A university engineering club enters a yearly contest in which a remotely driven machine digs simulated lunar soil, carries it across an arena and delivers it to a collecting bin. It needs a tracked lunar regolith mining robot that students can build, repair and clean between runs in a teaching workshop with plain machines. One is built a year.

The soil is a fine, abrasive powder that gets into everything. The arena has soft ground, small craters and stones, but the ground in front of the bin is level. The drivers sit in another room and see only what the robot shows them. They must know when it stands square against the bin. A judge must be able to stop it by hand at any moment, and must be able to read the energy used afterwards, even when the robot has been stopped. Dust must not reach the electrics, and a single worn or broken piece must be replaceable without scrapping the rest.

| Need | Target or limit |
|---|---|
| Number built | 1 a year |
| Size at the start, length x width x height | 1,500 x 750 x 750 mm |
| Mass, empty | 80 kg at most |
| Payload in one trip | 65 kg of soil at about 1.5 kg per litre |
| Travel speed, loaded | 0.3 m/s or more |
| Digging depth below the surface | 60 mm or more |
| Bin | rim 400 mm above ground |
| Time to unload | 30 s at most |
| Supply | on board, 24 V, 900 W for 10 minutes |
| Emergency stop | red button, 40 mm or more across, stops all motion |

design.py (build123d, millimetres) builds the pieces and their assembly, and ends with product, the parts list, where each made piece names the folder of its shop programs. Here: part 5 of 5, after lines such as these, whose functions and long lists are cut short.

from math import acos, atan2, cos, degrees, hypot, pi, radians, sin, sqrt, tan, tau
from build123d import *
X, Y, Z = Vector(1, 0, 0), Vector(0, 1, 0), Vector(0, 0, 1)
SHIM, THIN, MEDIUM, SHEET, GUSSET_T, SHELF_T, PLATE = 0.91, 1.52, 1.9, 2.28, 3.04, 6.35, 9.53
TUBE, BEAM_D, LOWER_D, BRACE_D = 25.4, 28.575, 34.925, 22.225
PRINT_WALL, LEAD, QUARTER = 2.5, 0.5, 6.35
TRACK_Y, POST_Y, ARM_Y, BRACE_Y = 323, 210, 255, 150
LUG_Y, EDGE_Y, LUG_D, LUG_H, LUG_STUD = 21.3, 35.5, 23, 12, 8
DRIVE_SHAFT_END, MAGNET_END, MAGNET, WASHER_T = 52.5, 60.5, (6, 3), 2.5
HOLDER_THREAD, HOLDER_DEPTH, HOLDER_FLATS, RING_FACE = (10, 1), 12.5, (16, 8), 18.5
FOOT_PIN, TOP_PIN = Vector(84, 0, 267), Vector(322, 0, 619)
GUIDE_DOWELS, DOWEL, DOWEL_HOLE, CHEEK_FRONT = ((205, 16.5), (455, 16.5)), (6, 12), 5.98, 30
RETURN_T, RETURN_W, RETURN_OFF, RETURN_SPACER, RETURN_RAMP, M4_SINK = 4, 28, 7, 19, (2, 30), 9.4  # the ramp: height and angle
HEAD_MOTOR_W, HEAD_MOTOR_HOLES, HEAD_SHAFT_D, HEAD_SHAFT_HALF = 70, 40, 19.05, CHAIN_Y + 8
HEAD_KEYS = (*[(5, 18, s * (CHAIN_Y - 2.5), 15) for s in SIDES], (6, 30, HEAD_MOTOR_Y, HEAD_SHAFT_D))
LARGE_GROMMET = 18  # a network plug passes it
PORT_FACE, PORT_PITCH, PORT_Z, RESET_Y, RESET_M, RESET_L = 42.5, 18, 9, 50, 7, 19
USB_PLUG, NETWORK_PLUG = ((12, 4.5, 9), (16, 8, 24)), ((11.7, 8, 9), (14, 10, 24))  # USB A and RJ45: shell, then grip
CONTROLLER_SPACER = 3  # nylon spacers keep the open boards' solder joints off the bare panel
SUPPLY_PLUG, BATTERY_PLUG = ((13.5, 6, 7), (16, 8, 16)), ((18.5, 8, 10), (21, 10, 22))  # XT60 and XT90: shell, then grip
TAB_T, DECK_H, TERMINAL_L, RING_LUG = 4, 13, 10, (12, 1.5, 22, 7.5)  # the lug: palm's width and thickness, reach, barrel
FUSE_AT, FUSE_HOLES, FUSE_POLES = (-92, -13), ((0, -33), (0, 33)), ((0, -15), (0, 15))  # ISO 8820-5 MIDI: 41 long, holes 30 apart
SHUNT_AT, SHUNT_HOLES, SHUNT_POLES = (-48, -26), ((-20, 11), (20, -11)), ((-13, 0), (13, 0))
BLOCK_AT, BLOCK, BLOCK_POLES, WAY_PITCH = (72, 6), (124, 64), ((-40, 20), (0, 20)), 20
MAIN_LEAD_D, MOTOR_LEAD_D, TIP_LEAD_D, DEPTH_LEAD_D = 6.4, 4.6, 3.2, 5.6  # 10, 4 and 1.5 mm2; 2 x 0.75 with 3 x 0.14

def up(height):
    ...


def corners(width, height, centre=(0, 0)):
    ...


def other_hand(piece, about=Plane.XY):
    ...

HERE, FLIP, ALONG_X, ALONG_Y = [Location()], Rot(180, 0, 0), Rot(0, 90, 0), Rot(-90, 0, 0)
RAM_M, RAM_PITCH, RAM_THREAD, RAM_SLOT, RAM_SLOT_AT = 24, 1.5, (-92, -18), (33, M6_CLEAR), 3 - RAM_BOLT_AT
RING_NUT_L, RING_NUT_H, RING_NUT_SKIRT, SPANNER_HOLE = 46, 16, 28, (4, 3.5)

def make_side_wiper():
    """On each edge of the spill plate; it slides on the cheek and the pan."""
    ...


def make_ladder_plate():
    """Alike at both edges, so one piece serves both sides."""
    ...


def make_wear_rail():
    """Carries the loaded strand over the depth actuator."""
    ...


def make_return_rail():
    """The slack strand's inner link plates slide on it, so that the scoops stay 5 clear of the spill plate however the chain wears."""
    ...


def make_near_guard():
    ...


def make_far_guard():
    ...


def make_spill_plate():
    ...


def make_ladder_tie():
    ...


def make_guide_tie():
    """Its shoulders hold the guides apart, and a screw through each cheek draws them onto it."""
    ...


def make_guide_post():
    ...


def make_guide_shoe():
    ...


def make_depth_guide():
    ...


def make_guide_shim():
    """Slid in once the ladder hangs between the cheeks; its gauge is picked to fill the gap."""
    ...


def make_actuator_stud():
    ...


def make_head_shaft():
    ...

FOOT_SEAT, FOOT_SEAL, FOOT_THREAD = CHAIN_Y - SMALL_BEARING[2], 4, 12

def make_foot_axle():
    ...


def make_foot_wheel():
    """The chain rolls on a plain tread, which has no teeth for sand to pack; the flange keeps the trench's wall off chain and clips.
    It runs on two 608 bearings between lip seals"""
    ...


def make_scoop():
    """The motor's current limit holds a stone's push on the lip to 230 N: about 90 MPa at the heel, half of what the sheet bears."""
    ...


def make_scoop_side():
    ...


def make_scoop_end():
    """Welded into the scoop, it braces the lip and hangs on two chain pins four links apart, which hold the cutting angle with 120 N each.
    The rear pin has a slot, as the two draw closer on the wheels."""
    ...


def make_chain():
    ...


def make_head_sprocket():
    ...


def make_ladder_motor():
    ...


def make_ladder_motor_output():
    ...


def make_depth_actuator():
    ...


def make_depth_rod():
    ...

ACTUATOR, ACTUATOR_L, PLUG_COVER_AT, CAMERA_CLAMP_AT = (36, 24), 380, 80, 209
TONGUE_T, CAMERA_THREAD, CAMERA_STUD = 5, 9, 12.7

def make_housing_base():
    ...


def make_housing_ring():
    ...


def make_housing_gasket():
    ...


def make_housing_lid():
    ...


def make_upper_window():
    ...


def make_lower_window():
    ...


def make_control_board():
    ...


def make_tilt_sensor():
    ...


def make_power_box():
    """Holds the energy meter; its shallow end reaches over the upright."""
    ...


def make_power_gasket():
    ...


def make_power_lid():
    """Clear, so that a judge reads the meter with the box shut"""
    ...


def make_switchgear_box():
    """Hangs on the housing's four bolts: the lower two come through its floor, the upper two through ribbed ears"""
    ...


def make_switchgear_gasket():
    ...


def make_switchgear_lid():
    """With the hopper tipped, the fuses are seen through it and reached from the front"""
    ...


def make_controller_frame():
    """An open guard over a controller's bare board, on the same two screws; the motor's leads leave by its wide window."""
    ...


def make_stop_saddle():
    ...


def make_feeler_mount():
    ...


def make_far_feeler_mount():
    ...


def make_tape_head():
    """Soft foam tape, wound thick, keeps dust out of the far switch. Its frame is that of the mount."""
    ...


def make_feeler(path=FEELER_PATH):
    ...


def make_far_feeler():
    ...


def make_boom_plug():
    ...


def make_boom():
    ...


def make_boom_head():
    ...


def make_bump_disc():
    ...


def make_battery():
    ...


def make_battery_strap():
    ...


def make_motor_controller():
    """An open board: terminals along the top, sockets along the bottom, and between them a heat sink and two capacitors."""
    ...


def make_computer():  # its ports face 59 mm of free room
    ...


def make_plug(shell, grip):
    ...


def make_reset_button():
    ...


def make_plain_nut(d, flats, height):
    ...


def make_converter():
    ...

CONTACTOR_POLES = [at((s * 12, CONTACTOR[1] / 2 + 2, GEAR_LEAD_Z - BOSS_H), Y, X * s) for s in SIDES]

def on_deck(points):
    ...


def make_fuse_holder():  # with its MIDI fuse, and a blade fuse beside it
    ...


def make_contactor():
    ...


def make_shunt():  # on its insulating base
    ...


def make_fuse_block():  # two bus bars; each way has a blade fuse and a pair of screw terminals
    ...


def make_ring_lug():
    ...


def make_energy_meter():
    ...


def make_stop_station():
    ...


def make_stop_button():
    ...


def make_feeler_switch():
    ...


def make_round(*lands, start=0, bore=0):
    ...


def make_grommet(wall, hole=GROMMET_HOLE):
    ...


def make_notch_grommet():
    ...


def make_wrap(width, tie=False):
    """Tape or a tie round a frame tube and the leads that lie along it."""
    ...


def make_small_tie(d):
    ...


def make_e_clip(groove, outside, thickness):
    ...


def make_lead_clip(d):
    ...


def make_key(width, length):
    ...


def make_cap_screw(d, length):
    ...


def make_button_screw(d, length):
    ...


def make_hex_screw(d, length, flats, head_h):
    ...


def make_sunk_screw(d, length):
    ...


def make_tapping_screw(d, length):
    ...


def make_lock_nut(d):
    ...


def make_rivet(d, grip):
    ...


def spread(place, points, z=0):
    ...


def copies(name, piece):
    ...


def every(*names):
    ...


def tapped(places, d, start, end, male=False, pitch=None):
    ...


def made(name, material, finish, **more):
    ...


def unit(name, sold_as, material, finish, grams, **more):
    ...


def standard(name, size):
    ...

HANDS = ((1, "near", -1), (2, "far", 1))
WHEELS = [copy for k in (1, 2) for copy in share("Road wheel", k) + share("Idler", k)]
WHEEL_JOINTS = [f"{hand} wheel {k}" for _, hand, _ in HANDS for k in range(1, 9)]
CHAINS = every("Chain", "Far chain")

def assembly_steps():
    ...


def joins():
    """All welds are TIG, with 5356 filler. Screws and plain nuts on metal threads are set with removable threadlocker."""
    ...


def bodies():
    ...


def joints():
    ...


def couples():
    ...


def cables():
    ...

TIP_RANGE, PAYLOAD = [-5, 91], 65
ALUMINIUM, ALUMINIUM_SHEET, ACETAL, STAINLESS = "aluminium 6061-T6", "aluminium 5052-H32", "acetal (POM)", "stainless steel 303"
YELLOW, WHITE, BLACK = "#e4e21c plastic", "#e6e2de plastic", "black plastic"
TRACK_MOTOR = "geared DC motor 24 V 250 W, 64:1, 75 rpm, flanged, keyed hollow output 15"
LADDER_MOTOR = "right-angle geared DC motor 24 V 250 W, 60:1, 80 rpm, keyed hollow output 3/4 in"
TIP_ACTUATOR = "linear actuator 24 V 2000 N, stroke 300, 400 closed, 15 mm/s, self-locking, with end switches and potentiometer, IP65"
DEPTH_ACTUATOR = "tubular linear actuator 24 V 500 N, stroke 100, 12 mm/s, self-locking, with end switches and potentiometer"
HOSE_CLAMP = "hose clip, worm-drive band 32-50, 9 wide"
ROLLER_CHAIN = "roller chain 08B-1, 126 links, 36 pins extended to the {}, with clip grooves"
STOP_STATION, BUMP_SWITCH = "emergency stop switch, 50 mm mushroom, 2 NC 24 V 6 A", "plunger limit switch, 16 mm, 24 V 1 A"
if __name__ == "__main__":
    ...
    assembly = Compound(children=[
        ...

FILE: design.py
        *copies("Power plug", make_round((5.5, 0), (9, 14), (7, 24), start=-9)),  # Power plug
        *copies("Depth guide", make_depth_guide()),  # Depth guide
        *copies("Guide dowel", make_round(DOWEL)),  # Guide dowel
        *copies("Guide shim", make_guide_shim()),  # Guide shim
        *copies("Guide screw", make_button_screw(5, 12)),  # Guide screw
        *copies("Guide tie", make_guide_tie()),  # Guide tie
        *copies("Tie screw", make_button_screw(5, 20)),  # Tie screw
        *copies("Depth actuator", make_depth_actuator()),  # Depth actuator
        *copies("Depth rod", make_depth_rod()),  # Depth rod
        *copies("Actuator stud", make_actuator_stud()),  # Actuator stud
        *copies("Stud washer", make_round((12, 1.6), bore=6.4)),  # Stud washer
        *copies("Stud screw", make_cap_screw(6, 50)),  # Stud screw
        *copies("Ladder plate", make_ladder_plate()),  # Ladder plate
        *copies("Ladder tie", make_ladder_tie()),  # Ladder tie
        *copies("Guide post", make_guide_post()),  # Guide post
        *copies("Guide shoe", make_guide_shoe()),  # Guide shoe
        *copies("Ladder screw", make_cap_screw(6, 20)),  # Ladder screw
        *copies("Wear rail", make_wear_rail()),  # Wear rail
        *copies("Rail screw", make_button_screw(4, 14)),  # Rail screw
        *copies("Return rail", make_return_rail()),  # Return rail
        *copies("Return spacer", make_round((8, RETURN_SPACER), bore=4.3)),  # Return spacer
        *copies("Return screw", make_sunk_screw(4, 30)),  # Return screw
        *copies("Near guard", make_near_guard()),  # Near guard
        *copies("Far guard", make_far_guard()),  # Far guard
        *copies("Guard screw", make_button_screw(4, 10)),  # Guard screw
        *copies("Guard grommet", make_grommet(MEDIUM)),  # Guard grommet
        *copies("Spill plate", make_spill_plate()),  # Spill plate
        *copies("Side wiper", make_side_wiper()),  # Side wiper
        *copies("Spill rivet", make_rivet(3, MEDIUM + THIN)),  # Spill rivet
        *copies("Motor lead clip", make_lead_clip(2 * MOTOR_LEAD_D)),  # Motor lead clip
        *copies("Depth lead clip", make_lead_clip(DEPTH_LEAD_D)),  # Depth lead clip
        *copies("Clip screw", make_button_screw(4, 10)),  # Clip screw
        *copies("Ladder motor", make_ladder_motor()),  # Ladder motor
        *copies("Ladder motor output", make_ladder_motor_output()),  # Ladder motor output
        *copies("Ladder motor screw", make_cap_screw(5, 20)),  # Ladder motor screw
        *copies("Head shaft", make_head_shaft()),  # Head shaft
        *copies("Motor key", make_key(6, 30)),  # Motor key
        *copies("Sprocket key", make_key(*HEAD_KEYS[0][:2])),  # Sprocket key
        *copies("Head sprocket", make_head_sprocket()),  # Head sprocket
        *copies("End washer", make_round((18, 1.6), bore=6.4)),  # End washer
        *copies("End screw", make_cap_screw(6, 12)),  # End screw
        *copies("Foot axle", make_foot_axle()),  # Foot axle
        *copies("Take-up screw", make_cap_screw(5, 35)),  # Take-up screw
        *copies("Foot wheel", make_foot_wheel()),  # Foot wheel
        *copies("Foot seal", make_round((22, FOOT_SEAL), bore=12)),  # Foot seal
        *copies("Chain", other_hand(make_chain())),  # Chain
        *copies("Far chain", make_chain()),  # Far chain
        *copies("Scoop", make_scoop()),  # Scoop
        *copies("Scoop end", make_scoop_end()),  # Scoop end
        *copies("Scoop side", make_scoop_side()),  # Scoop side
        *copies("Scoop clip", make_e_clip(3.2, 7, 0.6)),  # Scoop clip
        *copies("Housing base", make_housing_base()),  # Housing base
        *copies("Housing ring", make_housing_ring()),  # Housing ring
        *copies("Housing gasket", make_housing_gasket()),  # Housing gasket
        *copies("Housing lid", make_housing_lid()),  # Housing lid
        *copies("Upper window", make_upper_window()),  # Upper window
        *copies("Lower window", make_lower_window()),  # Lower window
        *copies("Lid insert", make_round((5, 0), start=-8, bore=4)),  # Lid insert
        *copies("Long lid screw", make_cap_screw(4, 50)),  # Long lid screw
        *copies("Short lid screw", make_cap_screw(4, 40)),  # Short lid screw
        *copies("Notch grommet", make_notch_grommet()),  # Notch grommet
        *copies("Grommet", make_grommet(PRINT_WALL)),  # Grommet
        *copies("Large grommet", make_grommet(PRINT_WALL, LARGE_GROMMET)),  # Large grommet
        *copies("Reset button", make_reset_button()),  # Reset button
        *copies("Reset nut", make_plain_nut(RESET_M, 10, 2)),  # Reset nut
        *copies("Control board", make_control_board()),  # Control board
        *copies("Tilt sensor", make_tilt_sensor()),  # Tilt sensor
        *copies("Computer", make_computer()),  # Computer
        *copies("USB plug", make_plug(*USB_PLUG)),  # USB plug
        *copies("Network plug", make_plug(*NETWORK_PLUG)),  # Network plug
        *copies("Converter", make_converter()),  # Converter
        *copies("Board screw", make_tapping_screw(2.9, 9.5)),  # Board screw
        *copies("Power box", make_power_box()),  # Power box
        *copies("Power gasket", make_power_gasket()),  # Power gasket
        *copies("Power lid", make_power_lid()),  # Power lid
        *copies("Energy meter", make_energy_meter()),  # Energy meter
        *copies("Switchgear box", make_switchgear_box()),  # Switchgear box
        *copies("Switchgear gasket", make_switchgear_gasket()),  # Switchgear gasket
        *copies("Switchgear lid", make_switchgear_lid()),  # Switchgear lid
        *copies("Fuse holder", make_fuse_holder()),  # Fuse holder
        *copies("Contactor", make_contactor()),  # Contactor
        *copies("Shunt", make_shunt()),  # Shunt
        *copies("Fuse block", make_fuse_block()),  # Fuse block
        *copies("Switchgear screw", make_tapping_screw(4.2, 13)),  # Switchgear screw
        *copies("Ring lug", make_ring_lug()),  # Ring lug
        *copies("Terminal screw", make_hex_screw(6, 10, 10, 4)),  # Terminal screw
        *copies("Small screw", make_tapping_screw(2.9, 9.5)),  # Small screw
        *copies("Controller spacer", make_round((8, CONTROLLER_SPACER), bore=4.3)),  # Controller spacer
        *copies("Motor controller", make_motor_controller()),  # Motor controller
        *copies("Actuator controller", make_motor_controller()),  # Actuator controller
        *copies("Controller frame", make_controller_frame()),  # Controller frame
        *copies("Supply plug", make_plug(*SUPPLY_PLUG)),  # Supply plug
        *copies("Panel screw", make_button_screw(4, 14)),  # Panel screw
        *copies("Small nut", make_lock_nut(4)),  # Small nut
        *copies("Battery", make_battery()),  # Battery
        *copies("Battery plug", make_plug(*BATTERY_PLUG)),  # Battery plug
        *copies("Battery strap", make_battery_strap()),  # Battery strap
        *copies("Stop saddle", make_stop_saddle()),  # Stop saddle
        *copies("Stop saddle screw", make_button_screw(5, 10)),  # Stop saddle screw
        *copies("Stop station", make_stop_station()),  # Stop station
        *copies("Stop button", make_stop_button()),  # Stop button
        *copies("Feeler mount", make_feeler_mount()),  # Feeler mount
        *copies("Far feeler mount", make_far_feeler_mount()),  # Far feeler mount
        *copies("Tape head", make_tape_head()),  # Tape head
        *copies("Mount screw", make_tapping_screw(4.2, 16)),  # Mount screw
        *copies("Feeler switch", make_feeler_switch()),  # Feeler switch
        *copies("Switch screw", make_tapping_screw(2.9, 25)),  # Switch screw
        *copies("Feeler", make_feeler()),  # Feeler

        *copies("Far feeler", make_far_feeler()),  # Far feeler
        *copies("Boom plug", make_boom_plug()),  # Boom plug
        *copies("Boom", make_boom()),  # Boom
        *copies("Boom head", make_boom_head()),  # Boom head
        *copies("Bump switch", make_round((16, 36), bore=8.2)),  # Bump switch
        *copies("Bump plunger", make_round((8, 22))),  # Bump plunger
        *copies("Bump disc", make_bump_disc()),  # Bump disc
        *copies("Tape wrap", make_wrap(16)),  # Tape wrap
        *copies("Wide tape", make_round((TUBE + 0.8, 38), bore=TUBE)),  # Wide tape
        *copies("Cable tie", make_wrap(4, tie=True)),  # Cable tie
        *copies("Small tie", make_small_tie(7)),  # Small tie
    ])

    product = {
        "name": "Tracked lunar regolith mining robot",
        "yearly": 1,
        "pieces": {
            **made("Cross tube", ALUMINIUM, "aluminium"),
            **made("Top tube", ALUMINIUM, "aluminium"),
            **made("Upright", ALUMINIUM, "aluminium"),
            **made("Rail", ALUMINIUM, "aluminium"),
            **made("Diagonal", ALUMINIUM, "aluminium"),
            **made("Near stay", ALUMINIUM, "aluminium"),
            **made("Far stay", ALUMINIUM, "aluminium"),
            **made("Near brace", ALUMINIUM, "aluminium"),
            **made("Far brace", ALUMINIUM, "aluminium"),
            **made("Lower tube", ALUMINIUM, "aluminium"),
            **made("Stay pad", ALUMINIUM_SHEET, "aluminium"),
            **made("Axle sleeve", ALUMINIUM, "aluminium"),
            **made("Front sleeve", ALUMINIUM, "aluminium"),
            **made("Tail sleeve", ALUMINIUM, "aluminium"),
            **made("Actuator lug", ALUMINIUM, "aluminium"),
            **made("Shelf", ALUMINIUM, "aluminium"),
            **made("Panel", ALUMINIUM_SHEET, "aluminium"),
            **made("Battery tray", ALUMINIUM_SHEET, "aluminium"),
            **unit("Tube plug", "rubber tube plug 22", "rubber", "black rubber", 5),
            **unit("Rail plug", "rubber tube plug 1-1/8 in", "rubber", "black rubber", 8),
            **made("Road wheel", ACETAL, WHITE),
            **made("Idler", ACETAL, WHITE),
            **standard("Wheel inner ring", "BEARING 608"),
            **standard("Wheel outer ring", "BEARING 608"),
            **made("Wheel spacer", STAINLESS, "stainless steel"),
            **made("Axle", STAINLESS, "stainless steel"),
            **made("Hub washer", "brass C360", "brass"),
            **made("Idler washer", ALUMINIUM, "black anodised aluminium"),
            **standard("Axle nut", "ISO7040 M8"),
            **unit("Axle pin", "split pin ISO 1234 2 x 16", "steel", "zinc steel", 0.4, flexible=True),
            **made("Idler hub", ALUMINIUM, "aluminium"),
            **made("Tension ram", ALUMINIUM, "aluminium", threads=tapped(HERE, RAM_M, *RAM_THREAD, True, RAM_PITCH)),
            **made("Tension nut", ALUMINIUM, "anodised aluminium", threads=tapped(HERE, RAM_M, 0, RING_NUT_H, pitch=RAM_PITCH)),
            **unit("Nut lock screw", "set screw M5 x 8 with nylon tip", "steel", "zinc steel", 1, threads=tapped(HERE, 5, 0, -8, True)),
            **standard("Ram bolt", "ISO7380 M6x45"),
            **standard("Ram nut", "ISO7040 M6"),
            **made("Marker post", "PETG", YELLOW),
            **unit("Hose clamp", HOSE_CLAMP, "stainless steel 304", "stainless steel", 8, flexible=True),
            **unit("Hose clamp worm", HOSE_CLAMP, "stainless steel 304", "stainless steel", 8),
            **made("Tread band", "rubber NBR", "#d8cdbb rubber"),
            **made("Grouser", ALUMINIUM_SHEET, "aluminium"),
            **made("Flat cleat", ALUMINIUM_SHEET, "aluminium"),
            **unit("Lug", "domed rubber buffer 23 x 12, 90 Shore A, with M4 x 8 stud", "rubber", "black rubber", 7,
                   threads=tapped(HERE, 4, 0, -LUG_STUD, True)),
            **standard("Lug nut", "ISO4032 M4"),
            **unit("Edge rivet", "countersunk belt rivet DIN 675, 3 x 8", "aluminium", "aluminium", 0.2, set=True),
            **made("Near inner bracket", ALUMINIUM, "aluminium"),
            **made("Near outer bracket", ALUMINIUM, "aluminium"),
            **made("Far inner bracket", ALUMINIUM, "aluminium"),
            **made("Far outer bracket", ALUMINIUM, "aluminium"),
            **standard("Tail screw", "ISO7380 M6x25"),
            **made("Inner bearing housing", ALUMINIUM, "aluminium"),
            **made("Outer bearing housing", ALUMINIUM, "aluminium"),
            **standard("Housing screw", "ISO7380 M5x12"),
            **standard("Shaft inner ring", "BEARING 6902"),
            **standard("Shaft outer ring", "BEARING 6902"),
            **made("Drive shaft", "steel C45", "blackened steel",
                   threads=tapped([up(DRIVE_SHAFT_END)], HOLDER_THREAD[0], 0, -8, True, HOLDER_THREAD[1])),
            **made("Drive spacer", ALUMINIUM, "aluminium"),
            **made("Lantern wheel", ALUMINIUM, "aluminium"),
            **made("Lantern hub", ALUMINIUM, "aluminium"),
            **made("Lantern pin", ALUMINIUM, "aluminium"),
            **unit("Drive key", "parallel key DIN 6885 A 5x5x36", "steel", "steel", 7),
            **unit("Wheel key", "parallel key DIN 6885 A 6x6x45", "steel", "steel", 12),
            **unit("Track motor", TRACK_MOTOR, "steel", "black paint", 2000),
            **unit("Track motor output", TRACK_MOTOR, "steel", "steel", 85),
            **made("Encoder cap", "PETG", YELLOW),
            **standard("Motor screw", "ISO4762 M4x16"),
            **standard("Cap screw", "ISO4762 M4x16"),
            **unit("Encoder", "magnetic rotary encoder 5 V, 10 bit, 21 mm", "PBT", BLACK, 8),
            **made("Magnet holder", STAINLESS, "stainless steel",
                   threads=tapped(HERE, HOLDER_THREAD[0], 0, HOLDER_DEPTH - 1.5, pitch=HOLDER_THREAD[1])),
            **standard("Encoder magnet", "MAGNET 6x3"),
            **made("Tip shaft", STAINLESS, "stainless steel"),
            **standard("Shaft set screw", "ISO4026 M5x6"),
            **made("End cap", ALUMINIUM, "black anodised aluminium"),
            **standard("End cap screw", "ISO7380 M6x16"),
            **made("Near arm", ALUMINIUM, "aluminium"),
            **made("Far arm", ALUMINIUM, "aluminium"),
            **made("Arm hub", ALUMINIUM, "aluminium"),
            **made("Pivot bush", ACETAL, "#7d9a45 plastic"),
            **made("Outer gusset", ALUMINIUM, "aluminium"),
            **made("Inner gusset", ALUMINIUM, "aluminium"),
            **made("Gusset doubler", ALUMINIUM, "aluminium"),
            **standard("Doubler rivet", "RIVET 3x6.08"),
            **standard("Doubler screw", "ISO7380 M5x6"),
            **unit("Tip actuator", TIP_ACTUATOR, "aluminium", "aluminium", 750,
                   threads=tapped([Pos(PLUG_COVER_AT, 0) * ALONG_Y], 4, -18, -9.5)),
            **unit("Tip motor", TIP_ACTUATOR, "steel", BLACK, 550),
            **unit("Tip rod", TIP_ACTUATOR, "stainless steel 304", "stainless steel", 330),
            **made("Clevis pin", "steel C45", "zinc steel"),
            **standard("Pin clip", "DIN6799 6"),
            **made("Plug cover", "PETG", YELLOW),
            **standard("Plug cover screw", "ISO4762 M4x16"),
            **made("Camera clamp", "PETG", YELLOW),
            **standard("Clamp screw", "ISO4762 M4x20"),
            **unit("Camera", "USB board camera 32 x 32 with M12 lens and tripod foot, 5 V 1 W", "FR4", BLACK, 30,
                   threads=tapped(HERE, QUARTER, 0, CAMERA_THREAD, pitch=1.27)),
            **unit("Camera screw", "thumb screw 1/4-20 x 1/2 with a plastic grip", "steel", BLACK, 9,
                   threads=tapped(HERE, QUARTER, 0, -CAMERA_STUD, True, 1.27)),
            **made("Rear camera mount", "PETG", YELLOW),
            **made("Hopper wall", ALUMINIUM_SHEET, "aluminium"),
            **made("Hopper side", ALUMINIUM_SHEET, "aluminium"),
            **made("Hopper pan", ALUMINIUM_SHEET, "aluminium"),
            **made("Near cheek", ALUMINIUM_SHEET, "aluminium"),
            **made("Far cheek", ALUMINIUM_SHEET, "aluminium"),
            **made("Cheek rib", ALUMINIUM, "aluminium"),
            **made("Pan wiper", "felt", "grey fabric"),
            **standard("Seam rivet", "RIVET 3x3.8"),
            **made("Foot plate", ALUMINIUM, "aluminium"),
            **standard("Foot rivet", "RIVET 3x8.63"),
            **made("Floor bearer", ALUMINIUM, "aluminium"),
            **standard("Bearer screw", "ISO7380 M5x20"),
            **made("Cheek strap", ACETAL, WHITE),
            **standard("Strap screw", "ISO7380 M5x20"),
            **made("Hopper saddle", ACETAL, WHITE),
            **standard("Saddle screw", "ISO7380 M5x12"),
            **made("Lip", "PC", "clear"),
            **made("Near skirt", "fabric", "#f0a81c fabric"),
            **made("Far skirt", "fabric", "#f0a81c fabric"),
            **unit("Corner tape", "gaffer tape 15 wide", "fabric", "black fabric", 0.2),
            **made("Cover side", "PC", "clear"),
            **standard("Cover screw", "ISO7380 M4x8"),
            **standard("Clinch nut", "CLINCH M4"),
            **unit("Cheek grommet", "split rubber grommet 11 x 14, for 2.3 sheet", "rubber", "black rubber", 1),
            **made("Hood", "PC", "clear"),
            **standard("Hood rivet", "RIVET 3x4"),
            **made("Hood trim", "rubber EPDM", "black rubber"),
            **made("Dust seal", "rubber EPDM", "black rubber"),
            **made("Lower seal", "rubber EPDM", "black rubber"),
            **made("Radio box", "PA12", "#d4d2cc plastic"),
            **made("Radio lid", "PETG", "#d4d2cc plastic"),
            **standard("Radio screw", "TAPPING 4.2x38"),
            **unit("Router", "Wi-Fi router module 12 V 6 W, three antenna ports", "FR4", "#1f6b3a plastic", 90),
            **made("Fan cowl", "PETG", BLACK),
            **unit("Fan", "round-frame fan 36 x 10, 12 V 1 W", "PBT", BLACK, 12),
            **standard("Fan screw", "TAPPING 2.9x16"),
            **unit("Rear antenna", "bulkhead swivel antenna 2.4 GHz, 52 long, with a long base", "ABS", "white plastic", 9,
                   threads=tapped(HERE, QUARTER, 0, -9.5, True, 0.706)),
            **unit("Bent antenna", "bulkhead swivel antenna 2.4 GHz, 60 long", "ABS", "white plastic", 9,
                   threads=tapped(HERE, QUARTER, 0, -7, True, 0.706)),
            **unit("Straight antenna", "bulkhead swivel antenna 2.4 GHz, 80 long", "ABS", "white plastic", 10,
                   threads=tapped(HERE, QUARTER, 0, -7, True, 0.706)),
            **unit("Antenna nut", "knurled nut 1/4-36", "brass", "brass", 1, threads=tapped(HERE, QUARTER, 0, 2.5, pitch=0.706)),
            **standard("Power jack", "JACK 5.5x2.1"),
            **standard("Jack nut", "ISO4035 M8x1"),
            **unit("Power plug", "barrel plug 5.5 x 2.1, 12 V 2 A", "PVC", BLACK, 4),
            **made("Depth guide", ALUMINIUM, "aluminium"),
            **standard("Guide dowel", "ISO2338 6x12"),
            **made("Guide shim", ALUMINIUM_SHEET, "aluminium"),
            **standard("Guide screw", "ISO7380 M5x12"),
            **made("Guide tie", ALUMINIUM, "aluminium"),
            **standard("Tie screw", "ISO7380 M5x20"),
            **unit("Depth actuator", DEPTH_ACTUATOR, "aluminium", "aluminium", 420),
            **unit("Depth rod", DEPTH_ACTUATOR, "stainless steel 304", "stainless steel", 110),
            **made("Actuator stud", STAINLESS, "stainless steel"),
            **standard("Stud washer", "ISO7089 M6"),
            **standard("Stud screw", "ISO4762 M6x50"),
            **made("Ladder plate", ALUMINIUM, "aluminium"),
            **made("Ladder tie", ALUMINIUM, "aluminium"),
            **made("Guide post", ALUMINIUM, "aluminium"),
            **made("Guide shoe", ACETAL, WHITE),
            **standard("Ladder screw", "ISO4762 M6x20"),
            **made("Wear rail", ACETAL, WHITE),
            **standard("Rail screw", "ISO7380 M4x14"),
            **made("Return rail", ACETAL, WHITE),
            **unit("Return spacer", "round spacer 8 x 4.3 x 19", "aluminium", "aluminium", 1.8),
            **standard("Return screw", "ISO10642 M4x30"),
            **made("Near guard", ALUMINIUM_SHEET, "aluminium"),
            **made("Far guard", ALUMINIUM_SHEET, "aluminium"),
            **standard("Guard screw", "ISO7380 M4x10"),
            **unit("Guard grommet", "split rubber grommet 11 x 14, for 1.9 sheet", "rubber", "black rubber", 1),
            **made("Spill plate", ALUMINIUM_SHEET, "aluminium"),
            **made("Side wiper", "felt", "grey fabric"),
            **standard("Spill rivet", "RIVET 3x3.42"),
            **unit("Motor lead clip", "nylon P-clip for cables, 9", "PA6", BLACK, 1),
            **unit("Depth lead clip", "nylon P-clip for cables, 5.5", "PA6", BLACK, 1),
            **standard("Clip screw", "ISO7380 M4x10"),
            **unit("Ladder motor", LADDER_MOTOR, "steel", "black paint", 2200,
                   threads=tapped(spread(up(-HEAD_MOTOR_W / 2), corners(HEAD_MOTOR_HOLES, HEAD_MOTOR_HOLES)), 5, 0, 12)),
            **unit("Ladder motor output", LADDER_MOTOR, "steel", "steel", 200),
            **standard("Ladder motor screw", "ISO4762 M5x20"),
            **made("Head shaft", "steel C45", "blackened steel"),
            **unit("Motor key", "parallel key DIN 6885 A 6x6x30", "steel", "steel", 8),
            **unit("Sprocket key", "parallel key DIN 6885 A 5x5x18", "steel", "steel", 3),
            **unit("Head sprocket", "sprocket 08B-1, 26 teeth, bore 15 with keyway, hard anodised", "aluminium", "aluminium", 190),
            **unit("End washer", "large washer ISO 7093, 6.4 x 18", "steel", "zinc steel", 3),
            **standard("End screw", "ISO4762 M6x12"),
            **made("Foot axle", STAINLESS, "stainless steel"),
            **standard("Take-up screw", "ISO4762 M5x35"),
            **made("Foot wheel", ACETAL, WHITE),
            **unit("Foot seal", "shaft seal 12 x 22 x 4, NBR", "rubber", "black rubber", 2),
            **unit("Chain", ROLLER_CHAIN.format("right"), "steel", "blackened steel", 1140),
            **unit("Far chain", ROLLER_CHAIN.format("left"), "steel", "blackened steel", 1140),
            **made("Scoop", ALUMINIUM_SHEET, "aluminium"),
            **made("Scoop end", ALUMINIUM_SHEET, "aluminium"),
            **made("Scoop side", ALUMINIUM_SHEET, "aluminium"),
            **standard("Scoop clip", "DIN6799 3.2"),
            **made("Housing base", "PETG", YELLOW),
            **made("Housing ring", "PETG", BLACK),
            **made("Housing gasket", "foam", "black rubber"),
            **made("Housing lid", "PETG", YELLOW),
            **made("Upper window", "PC", "clear"),
            **made("Lower window", "PC", "clear"),
            **standard("Lid insert", "INSERT M4x8"),
            **standard("Long lid screw", "ISO4762 M4x50"),
            **standard("Short lid screw", "ISO4762 M4x40"),
            **unit("Notch grommet", "split slide-in rubber grommet 11 x 14, flat-topped", "rubber", "black rubber", 1),
            **unit("Grommet", "split rubber grommet 11 x 14", "rubber", "black rubber", 1),
            **unit("Large grommet", "split rubber grommet 15 x 18", "rubber", "black rubber", 1),
            **unit("Reset button", "push button switch 24 V 1 A, M7 bush", "PA6", BLACK, 3,
                   threads=tapped(HERE, RESET_M, -2, 3, True, 0.75)),
            **unit("Reset nut", "panel nut M7 x 0.75", "brass", "nickel", 1, threads=tapped(HERE, RESET_M, 0, 2, pitch=0.75)),
            **made("Control board", "FR4", "green"),
            **unit("Tilt sensor", "two-axis tilt sensor module 5 V", "FR4", "blue plastic", 2),
            **unit("Computer", "single-board computer 5 V 5 W", "FR4", "#1f6b3a plastic", 45),
            **unit("USB plug", "USB A plug, moulded on the camera's lead", "PVC", BLACK, 5),
            **unit("Network plug", "RJ45 plug, moulded on the network lead", "PVC", "grey plastic", 4),
            **unit("Converter", "step-down converter 24 V to 12 V and 5 V, 30 W", "aluminium", "dark grey paint", 70),
            **standard("Board screw", "TAPPING 2.9x9.5"),
            **made("Power box", "PETG", BLACK),
            **made("Power gasket", "foam", "black rubber"),
            **made("Power lid", "PC", "clear"),
            **unit("Energy meter", "energy meter module 60 V, for a 100 A shunt", "ABS", "blue plastic", 25),
            **made("Switchgear box", "PA12", BLACK),
            **made("Switchgear gasket", "foam", "black rubber"),
            **made("Switchgear lid", "PC", "clear"),
            **unit("Fuse holder", "two-way fuse holder with 90 A MIDI and 3 A blade fuse, 32 V, M6 terminals", "PA6", BLACK, 60,
                   threads=tapped(on_deck(FUSE_POLES), 6, 0, -TERMINAL_L)),
            **unit("Contactor", "contactor relay 100 A, coil 12 V 2 W, M6 terminals", "PBT", BLACK, 130,
                   threads=tapped(CONTACTOR_POLES, 6, 0, -TERMINAL_L)),
            **unit("Shunt", "meter shunt 100 A 50 mV on a base, M6 terminals", "brass", "brass", 60,
                   threads=tapped(on_deck(SHUNT_POLES), 6, 0, -TERMINAL_L)),
            **unit("Fuse block", "five-way blade fuse block with positive and negative bus bar, 32 V 100 A, 30 A a way, M6 terminals",
                   "PA6", BLACK, 170, threads=tapped(on_deck(BLOCK_POLES), 6, 0, -TERMINAL_L)),
            **standard("Switchgear screw", "TAPPING 4.2x13"),
            **unit("Ring lug", "crimp ring terminal 10 mm2, 6.4 hole", "copper", "nickel", 4),
            **standard("Terminal screw", "ISO4017 M6x10"),
            **standard("Small screw", "TAPPING 2.9x9.5"),
            **unit("Controller spacer", "nylon round spacer 8 x 4.3 x 3", "PA6", BLACK, 0.12),
            **unit("Motor controller", "open-board brushed motor controller 24 V 40 A, with blade fuse, current limit and current sensing",
                   "FR4", BLACK, 100),
            **unit("Actuator controller", "two-channel motor controller 24 V 2 x 10 A, each channel with fuse, current limit and sensing",
                   "FR4", BLACK, 100),
            **made("Controller frame", ALUMINIUM_SHEET, "aluminium"),
            **unit("Supply plug", "XT60 plug, 30 A", "PA6", BLACK, 4),
            **standard("Panel screw", "ISO7380 M4x14"),
            **standard("Small nut", "ISO10511 M4"),
            **unit("Battery", "LiFePO4 battery 25.6 V 7.5 Ah 120 A, with protection board, thermistor and XT90 socket", "ABS", BLACK, 2050),
            **unit("Battery plug", "XT90 plug, 90 A", "PA6", BLACK, 8),
            **unit("Battery strap", "hook-and-loop strap 20 x 400", "fabric", "black fabric", 8),
            **made("Stop saddle", "PETG", BLACK),
            **standard("Stop saddle screw", "ISO7380 M5x10"),
            **unit("Stop station", STOP_STATION, "PC", "yellow plastic", 50),
            **unit("Stop button", STOP_STATION, "PC", "red plastic", 20),
            **made("Feeler mount", "PETG", YELLOW),
            **made("Far feeler mount", "PETG", YELLOW),
            **unit("Tape head", "cloth-faced foam tape 38 wide", "foam", "#d8cbb4 fabric", 12),
            **standard("Mount screw", "TAPPING 4.2x16"),
            **unit("Feeler switch", "whisker limit switch 24 V 1 A", "PA6", "#d8cbb4 plastic", 25),
            **standard("Switch screw", "TAPPING 2.9x25"),
            **made("Feeler", "phosphor bronze", "phosphor bronze"),
            **made("Far feeler", "phosphor bronze", "phosphor bronze"),
            **made("Boom plug", ALUMINIUM, "aluminium"),
            **made("Boom", "alloy steel 42CrMo4", "#e8a428 paint"),
            **made("Boom head", "PETG", "#ecc414 plastic"),
            **unit("Bump switch", BUMP_SWITCH, "PA6", BLACK, 12),
            **unit("Bump plunger", BUMP_SWITCH, "PA6", BLACK, 2),
            **made("Bump disc", "PETG", "#ecc414 plastic"),
            **unit("Tape wrap", "cloth harness tape 16 wide", "fabric", "black fabric", 1),
            **unit("Wide tape", "cloth harness tape 38 wide", "fabric", "#d8cbb4 fabric", 2),
            **unit("Cable tie", "cable tie 4 x 200", "PA6", "white plastic", 1, flexible=True),
            **unit("Small tie", "cable tie 2.5 x 100", "PA6", "white plastic", 0.3, flexible=True),
        },
        "bodies": bodies(),
        "joins": joins(),
        "joints": joints(),
        "loops": [{"between": [f"{hand} rod", "cradle"], "at": TOP_PIN + Y * s * ARM_Y, "axis": Y} for _, hand, s in HANDS],
        "couples": couples(),
        # The road wheels run on the tracks, which lie on the floor; each track has its own drive
        "rolls": {"along": X, "wheels": [[WHEEL_JOINTS[n], WHEELS[n]] for n in (0, 4, 8, 12)], "driven_by": WHEEL_JOINTS[0]},
        # The controllers' current limits set the peaks.
        "drives": [*[{"joint": f"{hand} track", "by": [f"Track motor-{k}", f"Track motor output-{k}"], "rated": 20, "peak": 32,
                      "speed": 450} for k, hand, _ in HANDS],
                   # Both actuators, 2000 N each, as drawn on a lever of 279 mm. It is 179 at 45 degrees and 48 fully tipped:
                   # 191 N m against the 150 that a full hopper would ask there; the board slows them as it shortens
                   {"joint": "tip", "by": ["Tip actuator-1", "Tip rod-1"], "rated": 1100, "peak": 1300, "speed": 3.1, "brake": True},
                   # Both actuators, 500 N each; their end switches end the travel
                   {"joint": "depth", "by": ["Depth actuator-1", "Depth rod-1"], "rated": 1000, "peak": 1300, "speed": 12, "brake": True},
                   {"joint": "dig", "by": ["Ladder motor-1", "Ladder motor output-1"], "rated": 19, "peak": 23, "speed": 480}],
        "tools": [{"on": "Hopper wall-1", "at": [360, 0, 350], "payload_kg": PAYLOAD}],
        "carries": [{"on": ["Hopper wall-1", "Hopper pan-1"], "newtons": round(PAYLOAD * 9.81)}],
        "digs": CHAINS + every("Foot wheel", "Scoop", "Scoop end", "Scoop side", "Scoop clip"),
        # Rails
        #   24 V unswitched: 120 A LiFePO4 battery and 90 A fuse, with the meter's shunt in the return; 10 mm2 silicone leads on M6 lugs.
        #   It feeds the contactor and, through a 3 A fuse, the energy meter and the converter, which return by the shunt's sense lead.
        #   The converter's feed passes the stop button's second contact, on a red pair of its own.
        #   The battery's plug is the main isolator; the pack is charged in place through its socket.
        #   24 V switched: 100 A contactor to the 100 A fuse block. All drives at their limits take 80 A. Each controller has its own
        #   fused pair of 4 mm2 and carries only its own load: tracks 21 A, fused 30 A; ladder 16 and 25; tip 14 and 20; depth 8 and 10.
        #   12 V 1.5 A, from the converter: control board, contactor coil, router and fan. 5 V 2.5 A, likewise: computer and cameras.
        # Track motors, 13 A, limited to 21 A, fused 30 A: controllers 1 and 2, a red and a black lead of 4 mm2 each.
        # Depth actuators, 3 A, limited to 4 A, fused 5 A: a channel each of controller 3, and a five-core lead along upright and arm.
        # Tip actuators, 6 A, limited to 7 A, fused 10 A: a channel each of controller 4, a red and a black lead of 1.5 mm2 to the motor
        #   and a three-core lead to the potentiometer under the plug cover. Screws that lock themselves are the brakes.
        #   The board reads all four potentiometers, slows the leader of a pair, and stops both if they are 1.5 mm apart.
        # Ladder motor, 13 A, limited to 16 A, fused 25 A: controller 5, the red and black leads of 4 mm2 along the near upright and arm.
        # Control board: J3 to J7 command the controllers and read each motor's current, J2 and J8 the encoders, J1 and J9 the feelers,
        #   J11 and J12 the potentiometers, J13 the bump switch, J10 the computer, J15 the supply.
        #   The tilt sensor is glued and soldered to the board.
        # Stop button: J14. It drops the contactor on J16 and the self-holding relay K1, which the board senses and zeroes all commands.
        #   Its second contact cuts the converter, and with it the 12 V and 5 V rails: only the energy meter stays live.
        #   Released, nothing moves until the reset button on J18 is pressed. A lost heartbeat opens the contactor too.
        # Cameras: USB leads to the computer. Router: the grey network lead from the computer, and the green pair with 12 V from J17,
        #   fused 1.1 A, to the jack in the radio box; it feeds the fan and the three antennas.
        "cables": cables(),
        "order": assembly_steps(),
        "show": [{"move": {"near track": 240, "far track": 240}, "seconds": 0.9},
                 {"move": {"depth": 55, "dig": 360}, "seconds": 0.7},
                 {"move": {"near track": 320, "far track": 320, "dig": 900}, "seconds": 1, "steady": True},
                 {"move": {"depth": 0, "tip": 50}, "seconds": 0.9},
                 {"move": {"tip": -3, "dig": 1080}, "seconds": 0.8},
                 {"move": {"near track": 360, "far track": 360, "dig": 1440}, "seconds": 0.7, "steady": True},
                 {"move": {"tip": 0}, "seconds": 0.3},
                 {"move": {"near track": 0, "far track": 0}, "seconds": 0.9},
                 {"move": {"tip": 88}, "seconds": 1.2},
                 {"move": {"tip": 0}, "seconds": 0.9}],
        "spec": {"grams": 45000, "volts": 24, "watts": 900, "run_hours": 0.17},
    }
